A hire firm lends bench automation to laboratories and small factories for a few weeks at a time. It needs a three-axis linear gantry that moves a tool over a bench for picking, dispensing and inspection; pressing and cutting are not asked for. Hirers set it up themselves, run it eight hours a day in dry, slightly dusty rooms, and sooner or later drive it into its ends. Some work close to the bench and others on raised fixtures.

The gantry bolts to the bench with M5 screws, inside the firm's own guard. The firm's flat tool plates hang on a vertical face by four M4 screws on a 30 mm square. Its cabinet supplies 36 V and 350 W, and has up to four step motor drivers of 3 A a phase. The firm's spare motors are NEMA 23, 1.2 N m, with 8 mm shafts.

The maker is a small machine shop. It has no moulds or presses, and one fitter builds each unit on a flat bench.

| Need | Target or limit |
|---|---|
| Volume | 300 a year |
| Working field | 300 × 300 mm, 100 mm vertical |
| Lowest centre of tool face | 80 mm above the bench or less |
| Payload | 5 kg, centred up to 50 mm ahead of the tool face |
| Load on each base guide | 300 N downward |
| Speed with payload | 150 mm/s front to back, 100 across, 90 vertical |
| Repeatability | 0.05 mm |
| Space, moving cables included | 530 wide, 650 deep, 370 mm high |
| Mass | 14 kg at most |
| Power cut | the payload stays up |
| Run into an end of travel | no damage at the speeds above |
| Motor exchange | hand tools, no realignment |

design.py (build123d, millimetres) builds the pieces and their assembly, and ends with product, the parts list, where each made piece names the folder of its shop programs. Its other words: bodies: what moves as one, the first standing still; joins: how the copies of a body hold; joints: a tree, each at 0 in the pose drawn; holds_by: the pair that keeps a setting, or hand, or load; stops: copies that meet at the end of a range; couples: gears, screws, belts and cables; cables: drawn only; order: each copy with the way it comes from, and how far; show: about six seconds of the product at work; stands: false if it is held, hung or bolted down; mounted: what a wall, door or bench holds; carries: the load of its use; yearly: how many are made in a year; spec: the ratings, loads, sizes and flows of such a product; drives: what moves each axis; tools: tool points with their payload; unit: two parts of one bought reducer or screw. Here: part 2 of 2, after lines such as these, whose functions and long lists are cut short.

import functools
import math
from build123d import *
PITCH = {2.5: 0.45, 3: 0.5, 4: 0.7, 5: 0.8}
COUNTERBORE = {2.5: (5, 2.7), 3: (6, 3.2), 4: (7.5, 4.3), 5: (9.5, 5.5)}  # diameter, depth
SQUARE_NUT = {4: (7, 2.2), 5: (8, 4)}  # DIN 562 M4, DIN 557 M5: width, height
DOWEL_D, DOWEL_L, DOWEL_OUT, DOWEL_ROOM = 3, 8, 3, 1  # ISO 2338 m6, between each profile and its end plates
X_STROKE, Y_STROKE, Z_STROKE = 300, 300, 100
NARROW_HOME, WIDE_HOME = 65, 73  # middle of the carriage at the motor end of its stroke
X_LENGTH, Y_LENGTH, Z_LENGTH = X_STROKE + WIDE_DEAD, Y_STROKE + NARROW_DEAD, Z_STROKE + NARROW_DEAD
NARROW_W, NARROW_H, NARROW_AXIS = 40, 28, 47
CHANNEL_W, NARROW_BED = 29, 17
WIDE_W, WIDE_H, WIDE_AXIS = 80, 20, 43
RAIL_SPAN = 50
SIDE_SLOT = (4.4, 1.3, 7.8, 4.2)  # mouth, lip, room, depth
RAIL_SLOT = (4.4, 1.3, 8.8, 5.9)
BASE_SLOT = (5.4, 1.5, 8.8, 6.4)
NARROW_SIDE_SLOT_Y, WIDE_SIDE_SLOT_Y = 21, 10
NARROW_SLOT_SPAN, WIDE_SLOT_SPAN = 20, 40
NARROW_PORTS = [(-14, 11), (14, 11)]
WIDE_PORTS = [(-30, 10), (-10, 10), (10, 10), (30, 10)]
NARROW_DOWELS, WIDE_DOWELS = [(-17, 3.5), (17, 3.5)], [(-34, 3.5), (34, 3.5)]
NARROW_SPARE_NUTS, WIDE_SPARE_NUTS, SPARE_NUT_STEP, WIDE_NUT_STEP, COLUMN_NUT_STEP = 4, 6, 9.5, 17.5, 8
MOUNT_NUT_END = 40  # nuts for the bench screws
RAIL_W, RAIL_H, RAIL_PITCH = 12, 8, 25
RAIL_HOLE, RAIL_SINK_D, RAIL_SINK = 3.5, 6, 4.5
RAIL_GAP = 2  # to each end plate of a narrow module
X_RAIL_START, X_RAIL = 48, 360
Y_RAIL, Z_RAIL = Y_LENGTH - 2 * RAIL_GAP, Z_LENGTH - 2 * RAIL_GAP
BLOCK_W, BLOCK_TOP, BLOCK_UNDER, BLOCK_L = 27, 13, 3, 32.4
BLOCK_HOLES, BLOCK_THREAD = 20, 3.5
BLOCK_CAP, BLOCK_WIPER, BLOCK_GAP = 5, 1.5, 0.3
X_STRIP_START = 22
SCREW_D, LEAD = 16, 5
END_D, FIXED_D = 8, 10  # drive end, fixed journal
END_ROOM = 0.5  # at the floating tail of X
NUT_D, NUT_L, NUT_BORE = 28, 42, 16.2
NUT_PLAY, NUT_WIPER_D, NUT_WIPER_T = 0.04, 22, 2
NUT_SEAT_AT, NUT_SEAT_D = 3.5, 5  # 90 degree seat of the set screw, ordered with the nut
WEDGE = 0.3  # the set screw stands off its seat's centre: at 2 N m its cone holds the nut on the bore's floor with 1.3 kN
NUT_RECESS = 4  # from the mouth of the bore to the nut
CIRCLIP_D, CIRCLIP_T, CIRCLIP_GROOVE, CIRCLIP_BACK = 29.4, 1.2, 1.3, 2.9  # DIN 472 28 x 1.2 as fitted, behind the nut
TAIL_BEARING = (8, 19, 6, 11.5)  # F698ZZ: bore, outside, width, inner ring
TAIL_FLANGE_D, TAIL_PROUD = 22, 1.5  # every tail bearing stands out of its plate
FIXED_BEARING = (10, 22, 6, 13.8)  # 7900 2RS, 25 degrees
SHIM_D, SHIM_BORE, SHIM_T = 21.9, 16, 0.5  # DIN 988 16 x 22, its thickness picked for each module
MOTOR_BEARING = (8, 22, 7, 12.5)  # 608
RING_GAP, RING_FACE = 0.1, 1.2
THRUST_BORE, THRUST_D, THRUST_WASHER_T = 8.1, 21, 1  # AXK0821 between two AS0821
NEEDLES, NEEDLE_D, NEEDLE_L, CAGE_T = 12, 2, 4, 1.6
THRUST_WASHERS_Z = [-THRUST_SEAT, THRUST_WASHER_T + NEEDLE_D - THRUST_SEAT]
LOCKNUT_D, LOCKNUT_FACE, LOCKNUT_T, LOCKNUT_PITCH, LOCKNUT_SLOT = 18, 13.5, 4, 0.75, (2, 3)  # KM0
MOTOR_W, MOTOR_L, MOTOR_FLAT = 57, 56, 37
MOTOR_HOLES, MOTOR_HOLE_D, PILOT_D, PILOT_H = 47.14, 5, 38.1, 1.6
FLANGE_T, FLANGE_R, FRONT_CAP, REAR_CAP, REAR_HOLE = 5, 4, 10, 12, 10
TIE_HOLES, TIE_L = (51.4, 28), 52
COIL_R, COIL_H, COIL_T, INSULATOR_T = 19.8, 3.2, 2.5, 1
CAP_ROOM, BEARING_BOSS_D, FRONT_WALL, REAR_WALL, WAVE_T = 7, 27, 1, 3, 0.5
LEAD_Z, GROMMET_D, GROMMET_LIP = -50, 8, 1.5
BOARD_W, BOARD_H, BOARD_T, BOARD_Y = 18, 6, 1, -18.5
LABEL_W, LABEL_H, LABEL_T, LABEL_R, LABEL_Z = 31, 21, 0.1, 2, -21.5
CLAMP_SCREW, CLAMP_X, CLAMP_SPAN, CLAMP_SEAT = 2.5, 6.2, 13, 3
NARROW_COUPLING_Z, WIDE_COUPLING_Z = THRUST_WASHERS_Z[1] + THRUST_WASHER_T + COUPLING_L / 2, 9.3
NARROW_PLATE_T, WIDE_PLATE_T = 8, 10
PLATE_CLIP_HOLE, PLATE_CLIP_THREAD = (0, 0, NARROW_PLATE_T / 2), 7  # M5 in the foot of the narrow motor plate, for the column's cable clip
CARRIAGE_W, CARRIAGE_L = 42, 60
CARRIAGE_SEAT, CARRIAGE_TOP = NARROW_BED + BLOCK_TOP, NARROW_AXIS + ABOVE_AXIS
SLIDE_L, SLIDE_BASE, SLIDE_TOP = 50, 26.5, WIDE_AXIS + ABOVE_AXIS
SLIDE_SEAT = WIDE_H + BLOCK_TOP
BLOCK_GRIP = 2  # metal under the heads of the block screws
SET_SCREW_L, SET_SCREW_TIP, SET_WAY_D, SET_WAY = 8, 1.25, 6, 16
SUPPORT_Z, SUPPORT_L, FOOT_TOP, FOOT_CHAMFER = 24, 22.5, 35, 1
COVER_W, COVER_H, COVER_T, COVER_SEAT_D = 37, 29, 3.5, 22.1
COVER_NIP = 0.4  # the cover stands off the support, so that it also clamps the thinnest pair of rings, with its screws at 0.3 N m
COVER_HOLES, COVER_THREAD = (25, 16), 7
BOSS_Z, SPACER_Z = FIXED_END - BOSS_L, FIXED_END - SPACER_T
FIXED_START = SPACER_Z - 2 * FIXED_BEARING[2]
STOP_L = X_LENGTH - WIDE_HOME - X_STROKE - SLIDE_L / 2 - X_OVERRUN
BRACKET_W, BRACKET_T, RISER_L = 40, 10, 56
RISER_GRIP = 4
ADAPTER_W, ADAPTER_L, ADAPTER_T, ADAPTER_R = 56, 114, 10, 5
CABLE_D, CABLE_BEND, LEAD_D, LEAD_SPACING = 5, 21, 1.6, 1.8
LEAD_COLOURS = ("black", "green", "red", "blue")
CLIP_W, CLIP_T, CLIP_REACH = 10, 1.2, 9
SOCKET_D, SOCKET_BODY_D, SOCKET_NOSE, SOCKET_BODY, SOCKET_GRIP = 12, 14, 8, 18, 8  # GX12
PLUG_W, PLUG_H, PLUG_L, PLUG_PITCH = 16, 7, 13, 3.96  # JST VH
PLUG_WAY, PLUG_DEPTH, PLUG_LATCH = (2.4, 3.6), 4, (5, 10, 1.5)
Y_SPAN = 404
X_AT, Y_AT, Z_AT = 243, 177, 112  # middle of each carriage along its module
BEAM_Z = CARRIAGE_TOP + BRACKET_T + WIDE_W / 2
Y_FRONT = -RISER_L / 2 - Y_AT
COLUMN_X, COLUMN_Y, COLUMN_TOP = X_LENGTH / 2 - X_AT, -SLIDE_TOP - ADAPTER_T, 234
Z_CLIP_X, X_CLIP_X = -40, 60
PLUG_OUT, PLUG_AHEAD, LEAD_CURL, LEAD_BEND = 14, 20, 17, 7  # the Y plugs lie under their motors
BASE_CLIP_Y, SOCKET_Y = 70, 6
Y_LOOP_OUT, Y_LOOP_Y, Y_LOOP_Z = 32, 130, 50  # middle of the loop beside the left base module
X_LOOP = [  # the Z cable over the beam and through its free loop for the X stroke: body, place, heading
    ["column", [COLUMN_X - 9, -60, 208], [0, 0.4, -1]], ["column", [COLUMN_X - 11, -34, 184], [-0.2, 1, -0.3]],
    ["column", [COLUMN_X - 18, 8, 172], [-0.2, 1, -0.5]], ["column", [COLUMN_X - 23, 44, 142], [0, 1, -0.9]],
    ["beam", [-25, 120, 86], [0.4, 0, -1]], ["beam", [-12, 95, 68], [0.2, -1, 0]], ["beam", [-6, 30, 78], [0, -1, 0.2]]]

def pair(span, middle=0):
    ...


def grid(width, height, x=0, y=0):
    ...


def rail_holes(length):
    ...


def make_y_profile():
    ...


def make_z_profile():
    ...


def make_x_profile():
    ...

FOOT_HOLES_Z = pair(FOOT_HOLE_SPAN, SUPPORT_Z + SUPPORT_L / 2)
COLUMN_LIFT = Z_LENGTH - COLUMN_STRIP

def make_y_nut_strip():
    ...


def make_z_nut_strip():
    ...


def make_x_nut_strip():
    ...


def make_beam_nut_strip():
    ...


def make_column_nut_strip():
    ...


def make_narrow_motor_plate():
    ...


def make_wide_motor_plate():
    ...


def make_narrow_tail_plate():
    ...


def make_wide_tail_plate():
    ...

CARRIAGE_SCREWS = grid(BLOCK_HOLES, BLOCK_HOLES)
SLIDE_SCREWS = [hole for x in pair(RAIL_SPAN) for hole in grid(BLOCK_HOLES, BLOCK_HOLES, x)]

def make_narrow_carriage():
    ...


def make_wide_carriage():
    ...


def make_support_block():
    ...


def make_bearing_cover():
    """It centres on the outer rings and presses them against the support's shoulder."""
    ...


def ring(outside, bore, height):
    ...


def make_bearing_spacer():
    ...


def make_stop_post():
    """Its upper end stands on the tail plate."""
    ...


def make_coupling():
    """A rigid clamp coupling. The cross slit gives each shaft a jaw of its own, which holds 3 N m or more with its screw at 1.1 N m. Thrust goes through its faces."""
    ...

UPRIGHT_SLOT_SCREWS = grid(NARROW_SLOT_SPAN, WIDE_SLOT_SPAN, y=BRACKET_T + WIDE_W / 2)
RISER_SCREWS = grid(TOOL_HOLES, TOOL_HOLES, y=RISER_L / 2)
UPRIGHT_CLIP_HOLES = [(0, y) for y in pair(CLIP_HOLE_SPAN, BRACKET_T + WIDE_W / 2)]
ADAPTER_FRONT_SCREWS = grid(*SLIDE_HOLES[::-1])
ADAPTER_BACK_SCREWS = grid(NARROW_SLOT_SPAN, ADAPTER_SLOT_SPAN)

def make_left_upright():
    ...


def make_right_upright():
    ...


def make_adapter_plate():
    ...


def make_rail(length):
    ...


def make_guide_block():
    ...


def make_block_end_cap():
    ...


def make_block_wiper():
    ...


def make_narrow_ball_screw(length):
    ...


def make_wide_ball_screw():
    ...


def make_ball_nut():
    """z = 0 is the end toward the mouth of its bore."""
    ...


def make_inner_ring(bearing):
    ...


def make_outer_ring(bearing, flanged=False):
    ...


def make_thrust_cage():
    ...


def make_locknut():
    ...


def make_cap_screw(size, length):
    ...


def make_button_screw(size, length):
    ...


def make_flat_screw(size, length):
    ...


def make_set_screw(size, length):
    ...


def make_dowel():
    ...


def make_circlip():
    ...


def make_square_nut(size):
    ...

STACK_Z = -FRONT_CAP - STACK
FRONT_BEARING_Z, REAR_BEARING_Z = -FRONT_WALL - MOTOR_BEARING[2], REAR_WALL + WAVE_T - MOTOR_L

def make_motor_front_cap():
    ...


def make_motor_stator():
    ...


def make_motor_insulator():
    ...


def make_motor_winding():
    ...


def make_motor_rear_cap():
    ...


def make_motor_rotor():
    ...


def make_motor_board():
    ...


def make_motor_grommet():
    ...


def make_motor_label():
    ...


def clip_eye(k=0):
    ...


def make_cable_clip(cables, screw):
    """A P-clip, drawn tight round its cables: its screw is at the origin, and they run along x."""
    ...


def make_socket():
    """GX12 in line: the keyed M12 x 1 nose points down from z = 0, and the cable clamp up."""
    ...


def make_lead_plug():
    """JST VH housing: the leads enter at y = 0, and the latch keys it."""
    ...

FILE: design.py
# ---- Where the pieces stand
class Module:
    """One linear module: its frame, its sizes and the bodies that it belongs to."""

    def __init__(self, name, plane, length, at, base, slide, wide=False):
        self.name, self.plane, self.length, self.at, self.wide = name, plane, length, at, wide
        self.base, self.slide, self.spindle = base, slide, f"{name} screw"
        self.frame = Location(plane)
        self.width, self.bed = (WIDE_W, WIDE_H) if wide else (NARROW_W, NARROW_BED)
        self.plate, self.ports, self.dowels = (WIDE_PLATE_T, WIDE_PORTS, WIDE_DOWELS) if wide else (NARROW_PLATE_T, NARROW_PORTS, NARROW_DOWELS)
        self.rails, self.rail_start, self.rail = (pair(RAIL_SPAN), X_RAIL_START, X_RAIL) if wide else ([0], RAIL_GAP, length - 2 * RAIL_GAP)
        self.axis = self.frame * Pos(0, WIDE_AXIS if wide else NARROW_AXIS)
        self.motor = self.axis * Pos(0, 0, -self.plate)
        mouth = Pos(0, 0, at - SLIDE_L / 2) * Rot(0, 0, 180) if wide else Pos(0, 0, at + CARRIAGE_L / 2) * Rot(180, 0, 0)
        self.nut = self.axis * mouth * Pos(0, 0, NUT_RECESS)
        self.tail_bearing = self.axis * Pos(0, 0, length - TAIL_PROUD - END_ROOM * wide)
        self.blocks = [self.frame * Pos(x, self.bed, at) for x in self.rails]
        self.coupling = self.axis * (Pos(0, 0, WIDE_COUPLING_Z) * TURNED if wide else Pos(0, 0, NARROW_COUPLING_Z) * Rot(0, 0, 60))

    def upright_at(self, x, y, z):
        return self.frame * Pos(x, y, z) * UP

    def side_slot(self, side, z):
        """A place on the mouth of a side slot, looking out."""
        return self.frame * Pos(side * self.width / 2, WIDE_SIDE_SLOT_Y if self.wide else NARROW_SIDE_SLOT_Y, z) * Rot(0, 90 * side, 0)


UP, TURNED = Rot(-90, 0, 0), Rot(0, 180, 0)
LEFT = Module("left Y", Plane((-Y_SPAN / 2, Y_FRONT, 0), (-1, 0, 0), (0, 1, 0)), Y_LENGTH, Y_AT, "base", "beam")
RIGHT = Module("right Y", Plane((Y_SPAN / 2, Y_FRONT, 0), (-1, 0, 0), (0, 1, 0)), Y_LENGTH, Y_AT, "base", "beam")
COLUMN = Module("Z", Plane((COLUMN_X, COLUMN_Y, COLUMN_TOP), (1, 0, 0), (0, 0, -1)), Z_LENGTH, Z_AT, "column", "tool carriage")
BEAM = Module("X", Plane((X_LENGTH / 2, 0, BEAM_Z), (0, 0, -1), (-1, 0, 0)), X_LENGTH, X_AT, "beam", "saddle", wide=True)
BASES, NARROWS, MODULES = [LEFT, RIGHT], [LEFT, RIGHT, COLUMN], [LEFT, RIGHT, COLUMN, BEAM]

UPRIGHTS = [Location(Plane((x, 0, CARRIAGE_TOP), (-1, 0, 0), (0, 1, 0))) for x in pair(Y_SPAN)]
ADAPTER = Location(Plane((COLUMN_X, -SLIDE_TOP, BEAM_Z), (1, 0, 0), (0, -1, 0)))
BASE_CLIP = LEFT.side_slot(1, BASE_CLIP_Y - Y_FRONT) * Rot(0, 0, 180)
SOCKETS = [LEFT.frame * Pos((NARROW_W + SOCKET_BODY_D + 1) / 2, SOCKET_BODY_D / 2 + (1 - k) * (SOCKET_BODY_D + RING_GAP), SOCKET_Y - Y_FRONT) for k in range(2)]  # the second lies under the first
PLUGS = [Pos(side * (Y_SPAN / 2 + PLUG_OUT), Y_FRONT - PLUG_AHEAD) * Rot(0, 0, -90 * side) for side in (-1, 1)]
COLUMN_CLIP = Location(Plane((COLUMN_X, COLUMN_Y, COLUMN_TOP + PLATE_CLIP_HOLE[2]), (0, 0, -1), (0, 1, 0)))
SLOT_CLIPS = [
    Location(Plane((Z_CLIP_X, 0, BEAM_Z - WIDE_SLOT_SPAN / 2), (1, 0, 0), (0, 1, 0))),
    *[Location(Plane((x, 0, BEAM_Z + WIDE_SLOT_SPAN / 2), (1, 0, 0), (0, 1, 0))) for x in (X_CLIP_X, -X_CLIP_X)]]
UPRIGHT_CLIPS = [
    *[place * Pos(*UPRIGHT_CLIP_HOLES[1], BRACKET_T) for place in UPRIGHTS],
    UPRIGHTS[0] * Pos(*UPRIGHT_CLIP_HOLES[0], BRACKET_T) * Rot(0, 0, 180)]
CLIPS = [COLUMN_CLIP, *SLOT_CLIPS, *UPRIGHT_CLIPS]


def sunk(size, thickness):
    """The height of a counterbore's floor in a plate."""
    return thickness - COUNTERBORE[size][1]


def in_slot(mouth, slot):
    """A square nut behind the lips of a slot."""
    return mouth * TURNED * Pos(0, 0, slot[1])


def rail_screws(m):
    return [m.upright_at(x, m.bed + RAIL_H - RAIL_SINK, m.rail_start + z) for x in m.rails for z in rail_holes(m.rail)]


def plate_screws(m):
    return [m.frame * end * Pos(x, y, sunk(5, m.plate)) for end in (TURNED, Pos(0, 0, m.length)) for x, y in m.ports]


def end_dowels(m):
    return [m.frame * Pos(x, y, z) for z in (-DOWEL_OUT, m.length + DOWEL_OUT - DOWEL_L) for x, y in m.dowels]


def base_strips(m, span, *ends):
    """Nut strips behind the lips of the base slots, each against an end plate."""
    return [m.frame * Pos(x, BASE_SLOT[1], m.length * end) * Rot(0, 180 * end, 180) for end in ends for x in pair(span)]


def side_nuts(m):
    """Spare nuts for the buyer's switches, captive in a side slot. In the column they gather at its foot."""
    step = COLUMN_NUT_STEP if m is COLUMN else WIDE_NUT_STEP if m.wide else SPARE_NUT_STEP
    row = [(k + 0.5) * step for k in range(WIDE_SPARE_NUTS if m.wide else NARROW_SPARE_NUTS)]
    return [in_slot(m.side_slot(-1, z if m.wide else m.length - z), SIDE_SLOT) for z in row]


def block_ends(distance):
    return [block * end * Pos(0, 0, distance) for m in MODULES for block in m.blocks for end in (Pos(), TURNED)]


def each(places, piece):
    return [place * piece for place in places]


def on_motors(piece, *places):
    return [m.motor * place * piece for m in MODULES for place in places or [Pos()]]


if __name__ == "__main__":
    set_screw = Pos((NUT_D - NUT_SEAT_D + SET_SCREW_TIP) / 2 + WEDGE + SET_SCREW_L, 0, NUT_SEAT_AT + WEDGE) * Rot(0, 90, 0)
    fixed_bearings = [m.tail_bearing for m in NARROWS] + [BEAM.axis * Pos(0, 0, z) for z in (FIXED_START, FIXED_START + FIXED_BEARING[2])]
    cover = BEAM.axis * Pos(0, 0, BOSS_Z - COVER_NIP) * TURNED
    motor_bearings = [Pos(0, 0, FRONT_BEARING_Z), Pos(0, 0, REAR_BEARING_Z)]
    label = Pos(0, MOTOR_W / 2, LABEL_Z) * UP
    assembly = Compound(children=[
        *each([m.frame for m in BASES], make_y_profile()),  # Y profile
        COLUMN.frame * make_z_profile(),  # Z profile-1
        BEAM.frame * make_x_profile(),  # X profile-1
        *each([m.frame * Pos(0, m.bed - RAIL_SLOT[1], RAIL_GAP) for m in BASES], make_y_nut_strip()),  # Y nut strip
        COLUMN.frame * Pos(0, NARROW_BED - RAIL_SLOT[1], RAIL_GAP) * make_z_nut_strip(),  # Z nut strip-1
        *each([BEAM.frame * Pos(x, WIDE_H - RAIL_SLOT[1], X_STRIP_START) for x in BEAM.rails], make_x_nut_strip()),  # X nut strip
        *each([m.frame * Pos(0, m.bed, RAIL_GAP) for m in BASES], make_rail(Y_RAIL)),  # Y rail
        COLUMN.frame * Pos(0, NARROW_BED, RAIL_GAP) * make_rail(Z_RAIL),  # Z rail-1
        *each([BEAM.frame * Pos(x, WIDE_H, X_RAIL_START) for x in BEAM.rails], make_rail(X_RAIL)),  # X rail
        *each([place for m in MODULES for place in rail_screws(m)], make_cap_screw(3, 8)),  # Rail screw
        *each([block for m in MODULES for block in m.blocks], make_guide_block()),  # Guide block
        *each(block_ends(BLOCK_L / 2), make_block_end_cap()),  # Block end cap
        *each(block_ends(BLOCK_L / 2 + BLOCK_CAP), make_block_wiper()),  # Block wiper
        *each([m.frame * Pos(0, 0, m.at) for m in NARROWS], make_narrow_carriage()),  # Narrow carriage
        BEAM.frame * Pos(0, 0, X_AT) * make_wide_carriage(),  # Wide carriage-1
        *each([m.upright_at(x, CARRIAGE_SEAT + BLOCK_GRIP, m.at + z) for m in NARROWS for x, z in CARRIAGE_SCREWS], make_cap_screw(3, 5)),  # Block screw
        *each([BEAM.upright_at(x, SLIDE_SEAT + BLOCK_GRIP, X_AT + z) for x, z in SLIDE_SCREWS], make_button_screw(3, 5)),  # Low block screw
        *each([m.axis for m in BASES], make_narrow_ball_screw(Y_LENGTH)),  # Y ball screw
        COLUMN.axis * make_narrow_ball_screw(Z_LENGTH),  # Z ball screw-1
        BEAM.axis * make_wide_ball_screw(),  # X ball screw-1
        *each([m.nut for m in MODULES], make_ball_nut()),  # Ball nut
        *each([m.nut * Pos(0, 0, z) for m in MODULES for z in (0, NUT_L - NUT_WIPER_T)], ring(NUT_WIPER_D, NUT_BORE, NUT_WIPER_T)),  # Nut wiper
        *each([m.nut * Pos(0, 0, -CIRCLIP_GROOVE) for m in MODULES], make_circlip()),  # Circlip
        *each([m.nut * set_screw for m in MODULES], make_set_screw(5, SET_SCREW_L)),  # Set screw
        BEAM.frame * make_support_block(),  # Support block-1
        *each([BEAM.upright_at(x, sunk(4, FOOT_TOP), z) for x in BEAM.rails for z in FOOT_HOLES_Z], make_cap_screw(4, 16)),  # Support screw
        *each(fixed_bearings, make_outer_ring(FIXED_BEARING)),  # Fixed bearing outer ring
        *each(fixed_bearings, make_inner_ring(FIXED_BEARING)),  # Fixed bearing inner ring
        BEAM.axis * Pos(0, 0, SPACER_Z) * make_bearing_spacer(),  # Bearing spacer-1
        cover * make_bearing_cover(),  # Bearing cover-1
        *each([cover * Pos(x, y, COVER_T) for x, y in grid(*COVER_HOLES)], make_flat_screw(3, 8)),  # Cover screw
        BEAM.axis * Pos(0, 0, FIXED_START - LOCKNUT_T) * make_locknut(),  # Locknut-1
        *each([m.frame * Pos(0, 0, m.length) for m in NARROWS], make_narrow_tail_plate()),  # Narrow tail plate
        BEAM.frame * Pos(0, 0, X_LENGTH) * make_wide_tail_plate(),  # Wide tail plate-1
        *each([BEAM.axis * Pos(x, 0, X_LENGTH - STOP_L) for x in BEAM.rails], make_stop_post()),  # Stop post
        *each([BEAM.axis * Pos(x, 0, X_LENGTH + sunk(5, WIDE_PLATE_T)) for x in BEAM.rails], make_cap_screw(5, 12)),  # Stop screw
        *each([place for m in MODULES for place in end_dowels(m)], make_dowel()),  # Dowel
        BEAM.tail_bearing * make_outer_ring(TAIL_BEARING, flanged=True),  # Tail bearing outer ring-1
        BEAM.tail_bearing * make_inner_ring(TAIL_BEARING),  # Tail bearing inner ring-1
        *each([m.tail_bearing * Pos(0, 0, FIXED_BEARING[2]) for m in NARROWS], ring(SHIM_D, SHIM_BORE, SHIM_T)),  # Shim
        *each([m.axis * Pos(0, 0, z) for m in NARROWS for z in THRUST_WASHERS_Z], ring(THRUST_D, THRUST_BORE, THRUST_WASHER_T)),  # Thrust washer
        *each([m.axis * Pos(0, 0, THRUST_WASHERS_Z[1] - NEEDLE_D / 2) for m in NARROWS], make_thrust_cage()),  # Thrust cage
        *each([m.frame * TURNED for m in NARROWS], make_narrow_motor_plate()),  # Narrow motor plate
        BEAM.frame * TURNED * make_wide_motor_plate(),  # Wide motor plate-1
        *each([place for m in MODULES for place in plate_screws(m)], make_cap_screw(5, 16)),  # Plate screw
        *each([m.coupling for m in MODULES], make_coupling()),  # Coupling
        *each([m.coupling * Pos(CLAMP_X, CLAMP_SEAT, z) * UP for m in MODULES for z in pair(CLAMP_SPAN)], make_cap_screw(CLAMP_SCREW, 8)),  # Clamp screw
        *on_motors(make_motor_front_cap()),  # Motor front cap
        *on_motors(make_motor_stator()),  # Motor stator
        *on_motors(make_motor_insulator(), Pos(0, 0, -FRONT_CAP), Pos(0, 0, STACK_Z - INSULATOR_T)),  # Motor insulator
        *on_motors(make_motor_winding()),  # Motor winding
        *on_motors(make_motor_rear_cap()),  # Motor rear cap
        *on_motors(make_motor_rotor()),  # Motor rotor
        *on_motors(make_outer_ring(MOTOR_BEARING), *motor_bearings),  # Motor bearing outer ring
        *on_motors(make_inner_ring(MOTOR_BEARING), *motor_bearings),  # Motor bearing inner ring
        *on_motors(ring(MOTOR_BEARING[1] - 0.5, MOTOR_BEARING[1] - 6, WAVE_T), Pos(0, 0, REAR_WALL - MOTOR_L)),  # Motor wave washer
        *on_motors(make_cap_screw(3, TIE_L), *[Pos(x, y, sunk(3, 0)) for x, y in grid(*TIE_HOLES)]),  # Motor tie screw
        *on_motors(make_motor_board()),  # Motor lead board
        *on_motors(make_motor_grommet(), Pos(0, -MOTOR_W / 2, LEAD_Z) * Rot(90, 0, 0)),  # Motor grommet
        *each([*[m.motor * label for m in MODULES], COLUMN.motor * Rot(0, 0, -90) * label], make_motor_label()),  # Motor label
        *on_motors(make_cap_screw(4, 12), *[Pos(x, y, -FLANGE_T) * TURNED for x, y in grid(MOTOR_HOLES, MOTOR_HOLES)]),  # Flange screw
        UPRIGHTS[0] * TURNED * make_left_upright(),  # Left upright-1
        UPRIGHTS[1] * TURNED * make_right_upright(),  # Right upright-1
        *each([place * Pos(x, RISER_GRIP, -z) * UP for place in UPRIGHTS for x, z in RISER_SCREWS], make_cap_screw(4, 10)),  # Riser screw
        *each([place * Pos(x, y, sunk(5, BRACKET_T)) for place in UPRIGHTS for x, y in UPRIGHT_SLOT_SCREWS], make_cap_screw(5, 10)),  # Beam screw
        *each(base_strips(BEAM, WIDE_SLOT_SPAN, 0, 1), make_beam_nut_strip()),  # Beam nut strip
        ADAPTER * make_adapter_plate(),  # Adapter plate-1
        *each([ADAPTER * Pos(x, y, sunk(5, ADAPTER_T)) for x, y in ADAPTER_FRONT_SCREWS], make_cap_screw(5, 12)),  # Adapter screw
        *each([ADAPTER * Pos(x, y, COUNTERBORE[5][1]) * TURNED for x, y in ADAPTER_BACK_SCREWS], make_cap_screw(5, 10)),  # Column screw
        *each(base_strips(COLUMN, NARROW_SLOT_SPAN, 0), make_column_nut_strip()),  # Column nut strip
        *each([m.upright_at(x, BASE_SLOT[1], z) for m in BASES for x in pair(NARROW_SLOT_SPAN) for z in (MOUNT_NUT_END, m.length - MOUNT_NUT_END)], make_square_nut(5)),  # Mounting nut
        *each([place for m in MODULES for place in side_nuts(m)], make_square_nut(4)),  # Side nut
        *each(SOCKETS, make_socket()),  # Socket
        *each(PLUGS, make_lead_plug()),  # Lead plug
        *each(CLIPS, make_cable_clip(1, 5)),  # Cable clip
        *each([place * Pos(0, 0, 2 * CLIP_T) for place in CLIPS], make_button_screw(5, 8)),  # Clip screw
        *each([in_slot(place, BASE_SLOT) for place in SLOT_CLIPS], make_square_nut(5)),  # Clip nut
        BASE_CLIP * make_cable_clip(2, 4),  # Base clip-1
        BASE_CLIP * Pos(0, 0, 2 * CLIP_T) * make_button_screw(4, 6),  # Base clip screw-1
        in_slot(BASE_CLIP, SIDE_SLOT) * make_square_nut(4),  # Base clip nut-1
    ])


# ---- Copies, bodies and the order of assembly
def copies(piece, count, first=1):
    return [f"{piece}-{first + k}" for k in range(count)]


def own(m, piece, count=1):
    """The copies of a piece that belong to one module."""
    number = count if callable(count) else lambda m: count
    return copies(piece, number(m), 1 + sum(number(other) for other in MODULES[:MODULES.index(m)]))


def of_axis(m, piece, count=1):
    """The copies of a piece that is cut to the length of its axis."""
    return copies(f"{m.name[-1]} {piece}", count, 2 if m is RIGHT else 1)


def of_width(m, piece):
    return [f"Wide {piece}-1"] if m.wide else own(m, f"Narrow {piece}")


def guide_blocks(m):
    return own(m, "Guide block", lambda m: len(m.rails)) + [c for piece in ("Block end cap", "Block wiper") for c in own(m, piece, lambda m: 2 * len(m.rails))]


def motor_case(m):
    counts = {"front cap": 1, "stator": 1, "insulator": 2, "winding": 1, "rear cap": 1, "bearing outer ring": 2, "wave washer": 1, "tie screw": 4, "lead board": 1, "grommet": 1, "label": 1}
    return [c for piece, count in counts.items() for c in own(m, f"Motor {piece}", count)] + ["Motor label-5"] * (m is COLUMN)


def motor_rotor(m):
    return own(m, "Motor rotor") + own(m, "Motor bearing inner ring", 2)


def ball_nut(m):
    return own(m, "Ball nut") + own(m, "Nut wiper", 2)


def thrust_bearing(m):
    """From the motor plate to the coupling; X has its support instead."""
    washers = own(m, "Thrust washer", 2)
    return [] if m.wide else [washers[0], *own(m, "Thrust cage"), washers[1]]


def tail_bearing(m):
    """Outer and inner ring."""
    return [copy for ring in ("outer", "inner") for copy in ([f"Tail bearing {ring} ring-1"] if m.wide else own(m, f"Fixed bearing {ring} ring"))]


def shim(m):
    return [] if m.wide else own(m, "Shim")


def block_screws(m):
    return copies("Low block screw", 8) if m.wide else own(m, "Block screw", 4)


def own_rail_screws(m):
    return own(m, "Rail screw", lambda m: len(rail_screws(m)))


def own_side_nuts(m):
    return own(m, "Side nut", lambda m: len(side_nuts(m)))


def own_plate_screws(m):
    return own(m, "Plate screw", lambda m: 2 * len(m.ports))


def bodies():
    found = {
        "base": [*copies("Mounting nut", 8), "Base clip-1", "Base clip screw-1", "Base clip nut-1", *copies("Socket", 2), *copies("Lead plug", 2)],
        "beam": ["Left upright-1", "Right upright-1", *copies("Riser screw", 8),
                 "Support block-1", *copies("Support screw", 4), *copies("Fixed bearing outer ring", 2, 4), "Bearing cover-1", *copies("Cover screw", 4),
                 *copies("Stop post", 2), *copies("Stop screw", 2), *copies("Beam screw", 8), *copies("Beam nut strip", 4), *copies("Cable clip", 6, 2), *copies("Clip screw", 6, 2), *copies("Clip nut", 3)],
        "saddle": ["Adapter plate-1", *copies("Adapter screw", 4), *copies("Column screw", 4), *copies("Column nut strip", 2)],
        "column": ["Cable clip-1", "Clip screw-1"],
        "tool carriage": [],
        **{m.spindle: ["Bearing spacer-1", "Locknut-1", *copies("Fixed bearing inner ring", 2, 4)] * m.wide for m in MODULES}}
    for m in MODULES:
        found[m.base] += [*of_axis(m, "profile"), *of_axis(m, "nut strip", len(m.rails)), *of_axis(m, "rail", len(m.rails)), *own_rail_screws(m), *own_side_nuts(m),
                          *of_width(m, "tail plate"), tail_bearing(m)[0], *shim(m), *of_width(m, "motor plate"), *own(m, "Dowel", 4), *own_plate_screws(m),
                          *motor_case(m), *own(m, "Flange screw", 4), *thrust_bearing(m)[:1]]
        found[m.slide] += [*guide_blocks(m), *of_width(m, "carriage"), *block_screws(m), *ball_nut(m), *own(m, "Circlip"), *own(m, "Set screw")]
        found[m.spindle] += [*of_axis(m, "ball screw"), tail_bearing(m)[1], *own(m, "Coupling"), *own(m, "Clamp screw", 2), *motor_rotor(m),
                             *thrust_bearing(m)[1:]]  # the cage turns at half the screw's speed
    return found


def point(place, *local):
    return [round(v, 3) for v in (place * Pos(*local)).position]


def way(place, *local):
    return [round(v, 4) for v in (place * Pos(*local)).position - place.position]


def put(what, source, travel):
    return {"put": what, "from": list(source), "travel": travel}


def module_steps(m, slot_nuts):
    """One module, built on a flat bench. The carriage is run up to the support and to each plate, so that the screw centres it before it is tightened."""
    up, tail, motor = m.plane.y_dir, m.plane.z_dir, -m.plane.z_dir
    screws, ports, dowels, mouth = own_plate_screws(m), len(m.ports), own(m, "Dowel", 4), motor if m.wide else tail
    support = [
        {"group": "support", "steps": [
            {"put": ["Support block-1"]},
            put(["Fixed bearing outer ring-5", "Fixed bearing inner ring-5"], motor, 30),
            put(["Fixed bearing outer ring-4", "Fixed bearing inner ring-4"], motor, 30)]},
        put(["Bearing spacer-1"], motor, 50),
        put(["@support"], motor, 60),
        put(["Locknut-1"], motor, 40),
        put(["Bearing cover-1"], motor, 40),
        put(copies("Cover screw", 4), motor, 40),
        put(copies("Support screw", 4), up, 50)]
    shimmed_tail = [
        {"group": f"{m.name} tail", "steps": [{"put": of_width(m, "tail plate")}, put(shim(m), motor, 20)]},
        put([f"@{m.name} tail"], tail, 30)]
    posts = [put(copies("Stop post", 2), up, 50), put(copies("Stop screw", 2), tail, 30)]
    return {"group": m.name, "steps": [
        {"put": of_axis(m, "profile")},
        put(dowels[:2], motor, 20),
        put(dowels[2:], tail, 20),
        put(of_axis(m, "nut strip", len(m.rails)), tail, m.length + 10),
        put(slot_nuts + own_side_nuts(m), tail, m.length + 10),
        put(of_axis(m, "rail", len(m.rails)), up, 30),
        put(own_rail_screws(m), up, 30),
        put(guide_blocks(m), tail, m.length),
        put(of_width(m, "carriage"), up, 30),
        put(block_screws(m), up, 45),
        put(of_axis(m, "ball screw") + ball_nut(m), mouth, m.length + 20),
        put(own(m, "Circlip"), mouth, m.length),
        put(own(m, "Set screw"), way(m.nut, 1, 0, 0), 40),
        put(tail_bearing(m), tail, 20),
        *support * m.wide,
        *([put(of_width(m, "tail plate"), tail, 30)] if m.wide else shimmed_tail),
        put(screws[ports:], tail, 30),
        *posts * m.wide,
        {"group": f"{m.name} drive", "steps": [
            {"put": of_width(m, "motor plate")},
            put(motor_case(m) + motor_rotor(m), motor, 40),
            put(own(m, "Flange screw", 4), motor, 70),
            *[put([copy], tail, 30) for copy in thrust_bearing(m)],
            put(own(m, "Coupling"), tail, 30)]},
        put([f"@{m.name} drive"], motor, 40),
        put(screws[:ports], motor, 80),
        # The plates have now preloaded the screw's bearings. The jaws are closed last, with the rotor at rest on its own spring.
        put(own(m, "Clamp screw", 2), way(m.coupling, 0, 1, 0), 50)]}


ABOVE, BELOW, FRONT, BEHIND, LEFTWARD = (0, 0, 1), (0, 0, -1), (0, -1, 0), (0, 1, 0), (-1, 0, 0)
ORDER = [
    module_steps(LEFT, copies("Mounting nut", 4) + ["Base clip nut-1"]), {"put": ["@left Y"]},
    module_steps(RIGHT, copies("Mounting nut", 4, 5)), put(["@right Y"], ABOVE, 100),
    # Each upright is pushed forward onto its heel while its screws are tightened.
    put(["Left upright-1", "Right upright-1"], ABOVE, 30), put(copies("Riser screw", 8), ABOVE, 30),
    module_steps(BEAM, copies("Beam nut strip", 4) + copies("Clip nut", 3)), put(["@X"], ABOVE, 100), put(copies("Beam screw", 8), BEHIND, 30),
    put(["Adapter plate-1"], FRONT, 30), put(copies("Adapter screw", 4), FRONT, 30),
    # The column is offered in its high setting, where its strips stand on the tail plate with their holes at the screws.
    # With the screws started it may be let down until the motor plate rests on the strips; it is then set plumb and tightened.
    module_steps(COLUMN, copies("Column nut strip", 2)), put(["@Z"], FRONT, 60), put(copies("Column screw", 4), BEHIND, 80),
    put(copies("Cable clip", 7), BEHIND, 30), put(copies("Clip screw", 7), BEHIND, 30),
    put(["Base clip-1"], LEFTWARD, 30), put(["Base clip screw-1"], LEFTWARD, 30),
    put(["Socket-2"], LEFTWARD, 60), put(["Socket-1"], LEFTWARD, 60), put(copies("Lead plug", 2), FRONT, 60)]


# ---- Cables
def clipped(body, clip, heading):
    return [body, point(clip, *clip_eye()), heading]


def from_motor(m, x=0, z=0):
    """From the lead board out through the grommet."""
    return [[m.base, point(m.motor, x, y, LEAD_Z + z), way(m.motor, 0, -1, 0)] for y in (BOARD_Y - BOARD_H / 2, -MOTOR_W / 2 - GROMMET_LIP)]


def y_loop(clip, k):
    """The rolling loop for the Y stroke, from the left upright back and down to place k of the base clip, and on to socket k."""
    (x, y, z), (low_x, _, low_z) = point(clip, *clip_eye()), point(BASE_CLIP, *clip_eye(k))
    radius = Y_LOOP_Z - low_z
    return [["beam", [x - CLIP_W, y, z], LEFTWARD],
            ["beam", [x - Y_LOOP_OUT, y + CABLE_BEND, z], BEHIND],
            ["beam", [x - Y_LOOP_OUT, Y_LOOP_Y, Y_LOOP_Z + radius], BEHIND],
            ["beam", [x - Y_LOOP_OUT, Y_LOOP_Y + radius, Y_LOOP_Z], BELOW],  # the bend rolls half as far as the beam goes
            *[["base", [low_x, run, low_z], FRONT] for run in (BASE_CLIP_Y + CLIP_W, BASE_CLIP_Y - CLIP_W / 2)],
            *[["base", point(SOCKETS[k], 0, 0, SOCKET_BODY + run), FRONT] for run in (SOCKET_GRIP, 0)]]


def y_leads(m, plug):
    """Four leads, curled on the bench under their motor."""
    ahead, leads = way(plug, 0, 1, 0), []
    for k, (colour, (x, z)) in enumerate(zip(LEAD_COLOURS, grid(LEAD_SPACING, LEAD_SPACING))):
        pole, (plug_x, plug_y, _) = (k - 1.5) * PLUG_PITCH, point(plug, 0, 0, 0)
        leads.append({"d": LEAD_D, "finish": f"{colour} plastic", "through": [
            *from_motor(m, x * ahead[0], -z),
            ["base", point(m.motor, x * ahead[0], -MOTOR_W / 2 - GROMMET_LIP - LEAD_BEND - z, LEAD_Z + LEAD_BEND), BEHIND],
            ["base", [plug_x - ahead[0] * (LEAD_CURL + pole / 2), plug_y - PLUG_W, PLUG_H / 2], BEHIND],
            *[["base", [plug_x + ahead[0] * run, plug_y + pole, PLUG_H / 2], ahead] for run in (PLUG_W - LEAD_CURL, PLUG_DEPTH)]]})
    return leads


X_CABLE = [
    *from_motor(BEAM), ["beam", point(BEAM.motor, 0, -WIDE_AXIS - BRACKET_T - clip_eye()[2], LEAD_Z + CABLE_BEND), LEFTWARD],
    *[clipped("beam", clip, LEFTWARD) for clip in (UPRIGHT_CLIPS[1], *SLOT_CLIPS[1:], UPRIGHT_CLIPS[0])],
    *y_loop(UPRIGHT_CLIPS[0], 1)]
Z_CABLE = [
    *from_motor(COLUMN), ["column", point(COLUMN.motor, 0, -MOTOR_W / 2 - GROMMET_LIP - CABLE_BEND, LEAD_Z + CABLE_BEND), BELOW], clipped("column", COLUMN_CLIP, BELOW),
    *X_LOOP, *[clipped("beam", clip, LEFTWARD) for clip in (SLOT_CLIPS[0], UPRIGHT_CLIPS[2])],
    *y_loop(UPRIGHT_CLIPS[2], 0)]


# ---- The product
def made(name, finish, material="aluminium 6061-T6", **more):
    return {name: {"folder": name.lower().replace(" ", "_"), "material": material, "finish": finish, **more}}

def thread(size, start, end, male=False, pitch=None):
    return {"male": male, "d": size, "pitch": pitch or PITCH[size], "from": list(start), "to": list(end)}


def part_of(unit, finish, material, grams, **more):
    return {"bought": unit, "finish": finish, "material": material, "grams": grams, **more}


def black_screws(standard, *names):
    return {name: {"bought": standard, "finish": "blackened steel"} for name in names}


def square_nuts(standard, size, *names):
    return {name: {"bought": f"square nut {standard} M{size}", "finish": "zinc steel", "material": "steel", "threads": [thread(size, (0, 0, 0), (0, 0, SQUARE_NUT[size][1]))]} for name in names}


BLACK, CLEAR, BLUE, MOTOR_BLACK = "#1f1f23 anodised aluminium", "aluminium", "#0a84e6 anodised aluminium", "#242426 paint"
MOTOR = "NEMA 23 hybrid stepper motor 57HB56, 2 phases, 1.8 deg, 3 A, 1.2 Nm"
GUIDE = "MGN12H miniature linear guide, rail cut to length"
BALL_SCREW = "rolled ball screw 1605 C7 with flangeless nut, ends machined"
F698, B7900 = "flanged ball bearing F698ZZ 8x19x6", "sealed angular contact ball bearing 7900 2RS 10x22x6"
AXK = "needle thrust bearing AXK0821 with two AS0821 washers, 8x21x4"
THRUST, PEAK_THRUST, PAYLOAD = 376, 1000, 5  # N a screw: 0.33 N m at speed and 0.9 N m at pull-out, lead 5, 90%; kg

product = {
    "name": "XYZ ball screw linear gantry",
    "yearly": 300,
    "pieces": {
        **made("Y profile", CLEAR, "aluminium 6063-T6"), **made("Z profile", CLEAR, "aluminium 6063-T6"), **made("X profile", CLEAR, "aluminium 6063-T6"),
        **made("Y nut strip", "zinc steel", "mild steel S235"), **made("Z nut strip", "zinc steel", "mild steel S235"), **made("X nut strip", "zinc steel", "mild steel S235"),
        **made("Beam nut strip", "zinc steel", "mild steel S235"), **made("Column nut strip", "zinc steel", "mild steel S235"),
        **made("Narrow motor plate", BLACK), **made("Narrow tail plate", BLACK), **made("Narrow carriage", BLACK),
        **made("Wide motor plate", BLACK), **made("Wide tail plate", BLACK), **made("Wide carriage", BLACK),
        **made("Support block", BLACK), **made("Bearing cover", BLACK), **made("Stop post", BLACK),
        **made("Bearing spacer", "stainless steel", "stainless steel 303"), **made("Coupling", BLUE),
        **made("Left upright", BLACK), **made("Right upright", BLACK), **made("Adapter plate", CLEAR),
        "Y rail": part_of(GUIDE, "#58585c steel", "bearing steel", 260),
        "Z rail": part_of(GUIDE, "#58585c steel", "bearing steel", 130),
        "X rail": part_of(GUIDE, "steel", "bearing steel", 234),
        "Guide block": part_of(GUIDE, "steel", "bearing steel", 50, threads=[thread(3, (x, BLOCK_TOP, z), (x, BLOCK_TOP - BLOCK_THREAD, z)) for x, z in CARRIAGE_SCREWS]),
        "Block end cap": part_of(GUIDE, "black plastic", "acetal (POM)", 1.3),
        "Block wiper": part_of(GUIDE, "#b01c24 plastic", "rubber NBR", 0.5),
        "Y ball screw": part_of(BALL_SCREW, "chrome", "bearing steel", 505),
        "Z ball screw": part_of(BALL_SCREW, "chrome", "bearing steel", 240),
        "X ball screw": part_of(BALL_SCREW, "chrome", "bearing steel", 542, threads=[
            thread(FIXED_D, (0, 0, FIXED_START - LOCKNUT_T), (0, 0, FIXED_START + 1), True, LOCKNUT_PITCH)]),
        "Ball nut": part_of(BALL_SCREW, "steel", "bearing steel", 135),
        "Nut wiper": part_of(BALL_SCREW, "white plastic", "acetal (POM)", 0.5),
        "Tail bearing outer ring": part_of(F698, "steel", "bearing steel", 6),
        "Tail bearing inner ring": part_of(F698, "steel", "bearing steel", 2.5),
        "Fixed bearing outer ring": part_of(B7900, "steel", "bearing steel", 6.5),
        "Fixed bearing inner ring": part_of(B7900, "steel", "bearing steel", 3),
        "Thrust washer": part_of(AXK, "steel", "bearing steel", 2),
        "Thrust cage": part_of(AXK, "steel", "bearing steel", 2),
        "Shim": part_of("shim ring DIN 988 16x22x0.5", "steel", "steel", 0.7),
        "Circlip": part_of("internal circlip DIN 472 28x1.2", "blackened steel", "spring steel", 1.8, flexible=True),
        "Dowel": {"bought": "ISO2338 3x8", "finish": "steel"},
        "Set screw": part_of("cone point set screw ISO 4027 M5x8", "blackened steel", "steel", 0.8, threads=[
            thread(5, (0, 0, 0), (0, 0, (5 - SET_SCREW_TIP) / 2 - SET_SCREW_L), True)]),
        "Locknut": part_of("bearing locknut KM0 M10x0.75", "blackened steel", "steel", 4, threads=[thread(FIXED_D, (0, 0, 0), (0, 0, LOCKNUT_T), pitch=LOCKNUT_PITCH)]),
        "Motor front cap": part_of(MOTOR, MOTOR_BLACK, "aluminium", 53),
        "Motor stator": part_of(MOTOR, "#19191b paint", "electrical steel", 330),
        "Motor insulator": part_of(MOTOR, "white plastic", "PA6", 1),
        "Motor winding": part_of(MOTOR, "copper", "copper", 50),
        "Motor rear cap": part_of(MOTOR, MOTOR_BLACK, "aluminium", 52),
        "Motor rotor": part_of(MOTOR, "steel", "steel", 200),
        "Motor bearing outer ring": part_of(MOTOR, "steel", "bearing steel", 8),
        "Motor bearing inner ring": part_of(MOTOR, "steel", "bearing steel", 4),
        "Motor wave washer": part_of(MOTOR, "blackened steel", "spring steel", 0.5),
        "Motor tie screw": part_of(MOTOR, "blackened steel", "steel", 3),
        "Motor lead board": part_of(MOTOR, "green plastic", "FR4", 0.5),
        "Motor grommet": part_of(MOTOR, "black rubber", "rubber", 0.3),
        "Motor label": part_of(MOTOR, "white plastic", "PET", 0.1),
        **black_screws("ISO4762 M2.5x8", "Clamp screw"),
        **black_screws("ISO4762 M3x5", "Block screw"),
        **black_screws("ISO4762 M3x8", "Rail screw"),
        **black_screws("ISO4762 M4x10", "Riser screw"),
        **black_screws("ISO4762 M4x12", "Flange screw"),
        **black_screws("ISO4762 M4x16", "Support screw"),
        **black_screws("ISO4762 M5x10", "Beam screw", "Column screw"),
        **black_screws("ISO4762 M5x12", "Adapter screw", "Stop screw"),
        **black_screws("ISO4762 M5x16", "Plate screw"),
        **black_screws("ISO7380 M3x5", "Low block screw"),
        **black_screws("ISO7380 M4x6", "Base clip screw"),
        **black_screws("ISO7380 M5x8", "Clip screw"),
        **black_screws("ISO10642 M3x8", "Cover screw"),
        **square_nuts("DIN 557", 5, "Mounting nut", "Clip nut"),
        **square_nuts("DIN 562", 4, "Side nut", "Base clip nut"),
        "Cable clip": part_of("nylon P-clip 4.8 mm", "black plastic", "PA6", 0.6),
        "Base clip": part_of("nylon P-clip 7.9 mm", "black plastic", "PA6", 0.8),
        "Socket": part_of("GX12-4 keyed in-line socket with cable clamp, 5 A", "nickel", "zinc", 11),
        "Lead plug": part_of("JST VHR-4N keyed plug, 4 poles, 10 A", "white plastic", "PA6", 2),
    },
    "bodies": bodies(),
    # The locknut and the set, clamp, block, cover and stop screws go in with medium threadlocker, which is listed as no join
    "joins": [
        *[[*own(m, "Coupling"), shaft, "clamp"] for m in MODULES for shaft in own(m, "Motor rotor") + of_axis(m, "ball screw")],
        *[[tail_bearing(m)[1], *of_axis(m, "ball screw"), "press"] for m in MODULES],
        *[[dowel, *of_axis(m, "profile"), "press"] for m in MODULES for dowel in own(m, "Dowel", 4)],
        *[[*own(m, "Circlip"), *of_width(m, "carriage"), "snap"] for m in MODULES],
        *[[wiper, *own(m, "Ball nut"), "press"] for m in MODULES for wiper in own(m, "Nut wiper", 2)]],  # the nut is sold with its wipers locked in by small set screws
    # The column is clamped by its four screws in one of two settings, each against a stop. It stands in the low one, for work on the bench;
    # the high one is for raised fixtures. In both it passes between the base modules and their motors, and X runs from end to end.
    "joints": [
        {"name": "Y", "type": "slide", "on": "base", "moves": "beam", "at": point(LEFT.nut, 0, 0, 0), "axis": [0, 1, 0], "range": [NARROW_HOME - Y_AT, NARROW_HOME + Y_STROKE - Y_AT]},
        {"name": "X", "type": "slide", "on": "beam", "moves": "saddle", "at": point(BEAM.nut, 0, 0, 0), "axis": [1, 0, 0], "range": [X_AT - WIDE_HOME - X_STROKE, X_AT - WIDE_HOME]},
        {"name": "column setting", "type": "slide", "on": "saddle", "moves": "column", "at": [COLUMN_X, COLUMN_Y, BEAM_Z], "axis": [0, 0, 1], "range": [0, COLUMN_LIFT],
         "holds_by": ["Column nut strip-1", "Z profile-1"]},
        {"name": "Z", "type": "slide", "on": "column", "moves": "tool carriage", "at": point(COLUMN.nut, 0, 0, 0), "axis": [0, 0, 1], "range": [Z_AT - NARROW_HOME - Z_STROKE, Z_AT - NARROW_HOME]},
        *[{"name": m.spindle, "type": "hinge", "on": m.base, "moves": m.spindle, "at": point(m.axis, 0, 0, m.length), "axis": list(m.plane.z_dir)} for m in MODULES]],
    "stops": [{"joint": "column setting", "at": at, "between": ["Column nut strip-1", plate]} for at, plate in ((0, "Narrow motor plate-3"), (COLUMN_LIFT, "Narrow tail plate-3"))],
    # A right-hand screw draws its nut toward the motor as it turns about the module's z.
    "couples": [{"follows": m.spindle, "drive": m.name[-1], "ratio": (-360 if m in BASES else 360) / LEAD, "between": of_axis(m, "ball screw") + own(m, "Ball nut"), "unit": True} for m in MODULES],
    # Y has two drives, one on each side. Z has no brake: without current, the motor's detent and the drag of its preloaded bearings and wipers
    # (0.06 N m together) hold the 5 kg payload (0.04 N m). A heavier load sinks, slowed by the windings, which the stop relay shorts.
    "drives": [
        {"joint": m.name[-1], "by": own(m, "Motor stator") + own(m, "Motor rotor"), "rated": THRUST, "peak": PEAK_THRUST, "speed": speed, "brake": False}
        for m, speed in ((LEFT, 150), (RIGHT, 150), (BEAM, 100), (COLUMN, 90))],
    "tools": [{"on": "Narrow carriage-3", "at": point(COLUMN.frame, 0, CARRIAGE_TOP, Z_AT), "payload_kg": PAYLOAD}],
    "carries": [{"on": ["Narrow carriage-3"], "newtons": 100}],  # a module carries 10 kg standing
    # Supply: one isolated 36 V rail, 9.7 A, from a 350 W supply in the buyer's cabinet; the cabinet's latching stop button cuts it
    # by a relay, whose break contacts then short the Z windings.
    # Mains, its fuse and its earth stay in the cabinet. A motor takes about 75 W flat out; its heat leaves by its case and plate.
    # Four step and direction drivers in the cabinet, each behind a 4 A fuse and set to 3 A a phase; the two Y drivers share one step signal.
    #   left Y motor:  driver 1, Lead plug-1 (10 A), four 0.5 mm2 leads (A+ black, A- green, B+ red, B- blue)
    #   right Y motor: driver 2, Lead plug-2, the same
    #   X motor:       driver 3, Socket-2 (5 A), 4 x 0.5 mm2 flexible cable through the Y loop
    #   Z motor:       driver 4, Socket-1, the same cable through the Y loop and the X loop
    # The axes run open loop: the gantry has no brake, encoder, switch or fan. Its screws lie open, and need the buyer's guard.
    "cables": [
        *y_leads(LEFT, PLUGS[0]), *y_leads(RIGHT, PLUGS[1]),
        {"d": CABLE_D, "finish": "black rubber", "through": X_CABLE},
        {"d": CABLE_D, "finish": "black rubber", "through": Z_CABLE}],
    "order": ORDER,
    "show": [
        {"move": {"X": -70, "Y": -70, "Z": 30}, "seconds": 0.9},
        {"move": {"Z": -25}, "seconds": 0.8},
        {"move": {"Z": 30}, "seconds": 0.8},
        {"move": {"X": 90, "Y": 120}, "seconds": 1.8},
        {"move": {"Z": -25}, "seconds": 0.8},
        {"move": {"Z": 30}, "seconds": 0.8},
        {"move": {"X": 0, "Y": 0, "Z": 0}, "seconds": 1.1}],
    # The buyer's bench screws enter the mounting nuts and keep the base modules parallel; the right one is tightened after a run of the beam.
    "stands": False,
    "mounted": ["Y profile-1", "Y profile-2"],
    "spec": {"size": [526, 476, 298], "grams": 12000, "volts": 36,
             "loads": [{"on": of_width(m, "carriage")[0], "newtons": 300} for m in BASES]},  # a module carries 30 kg lying
}
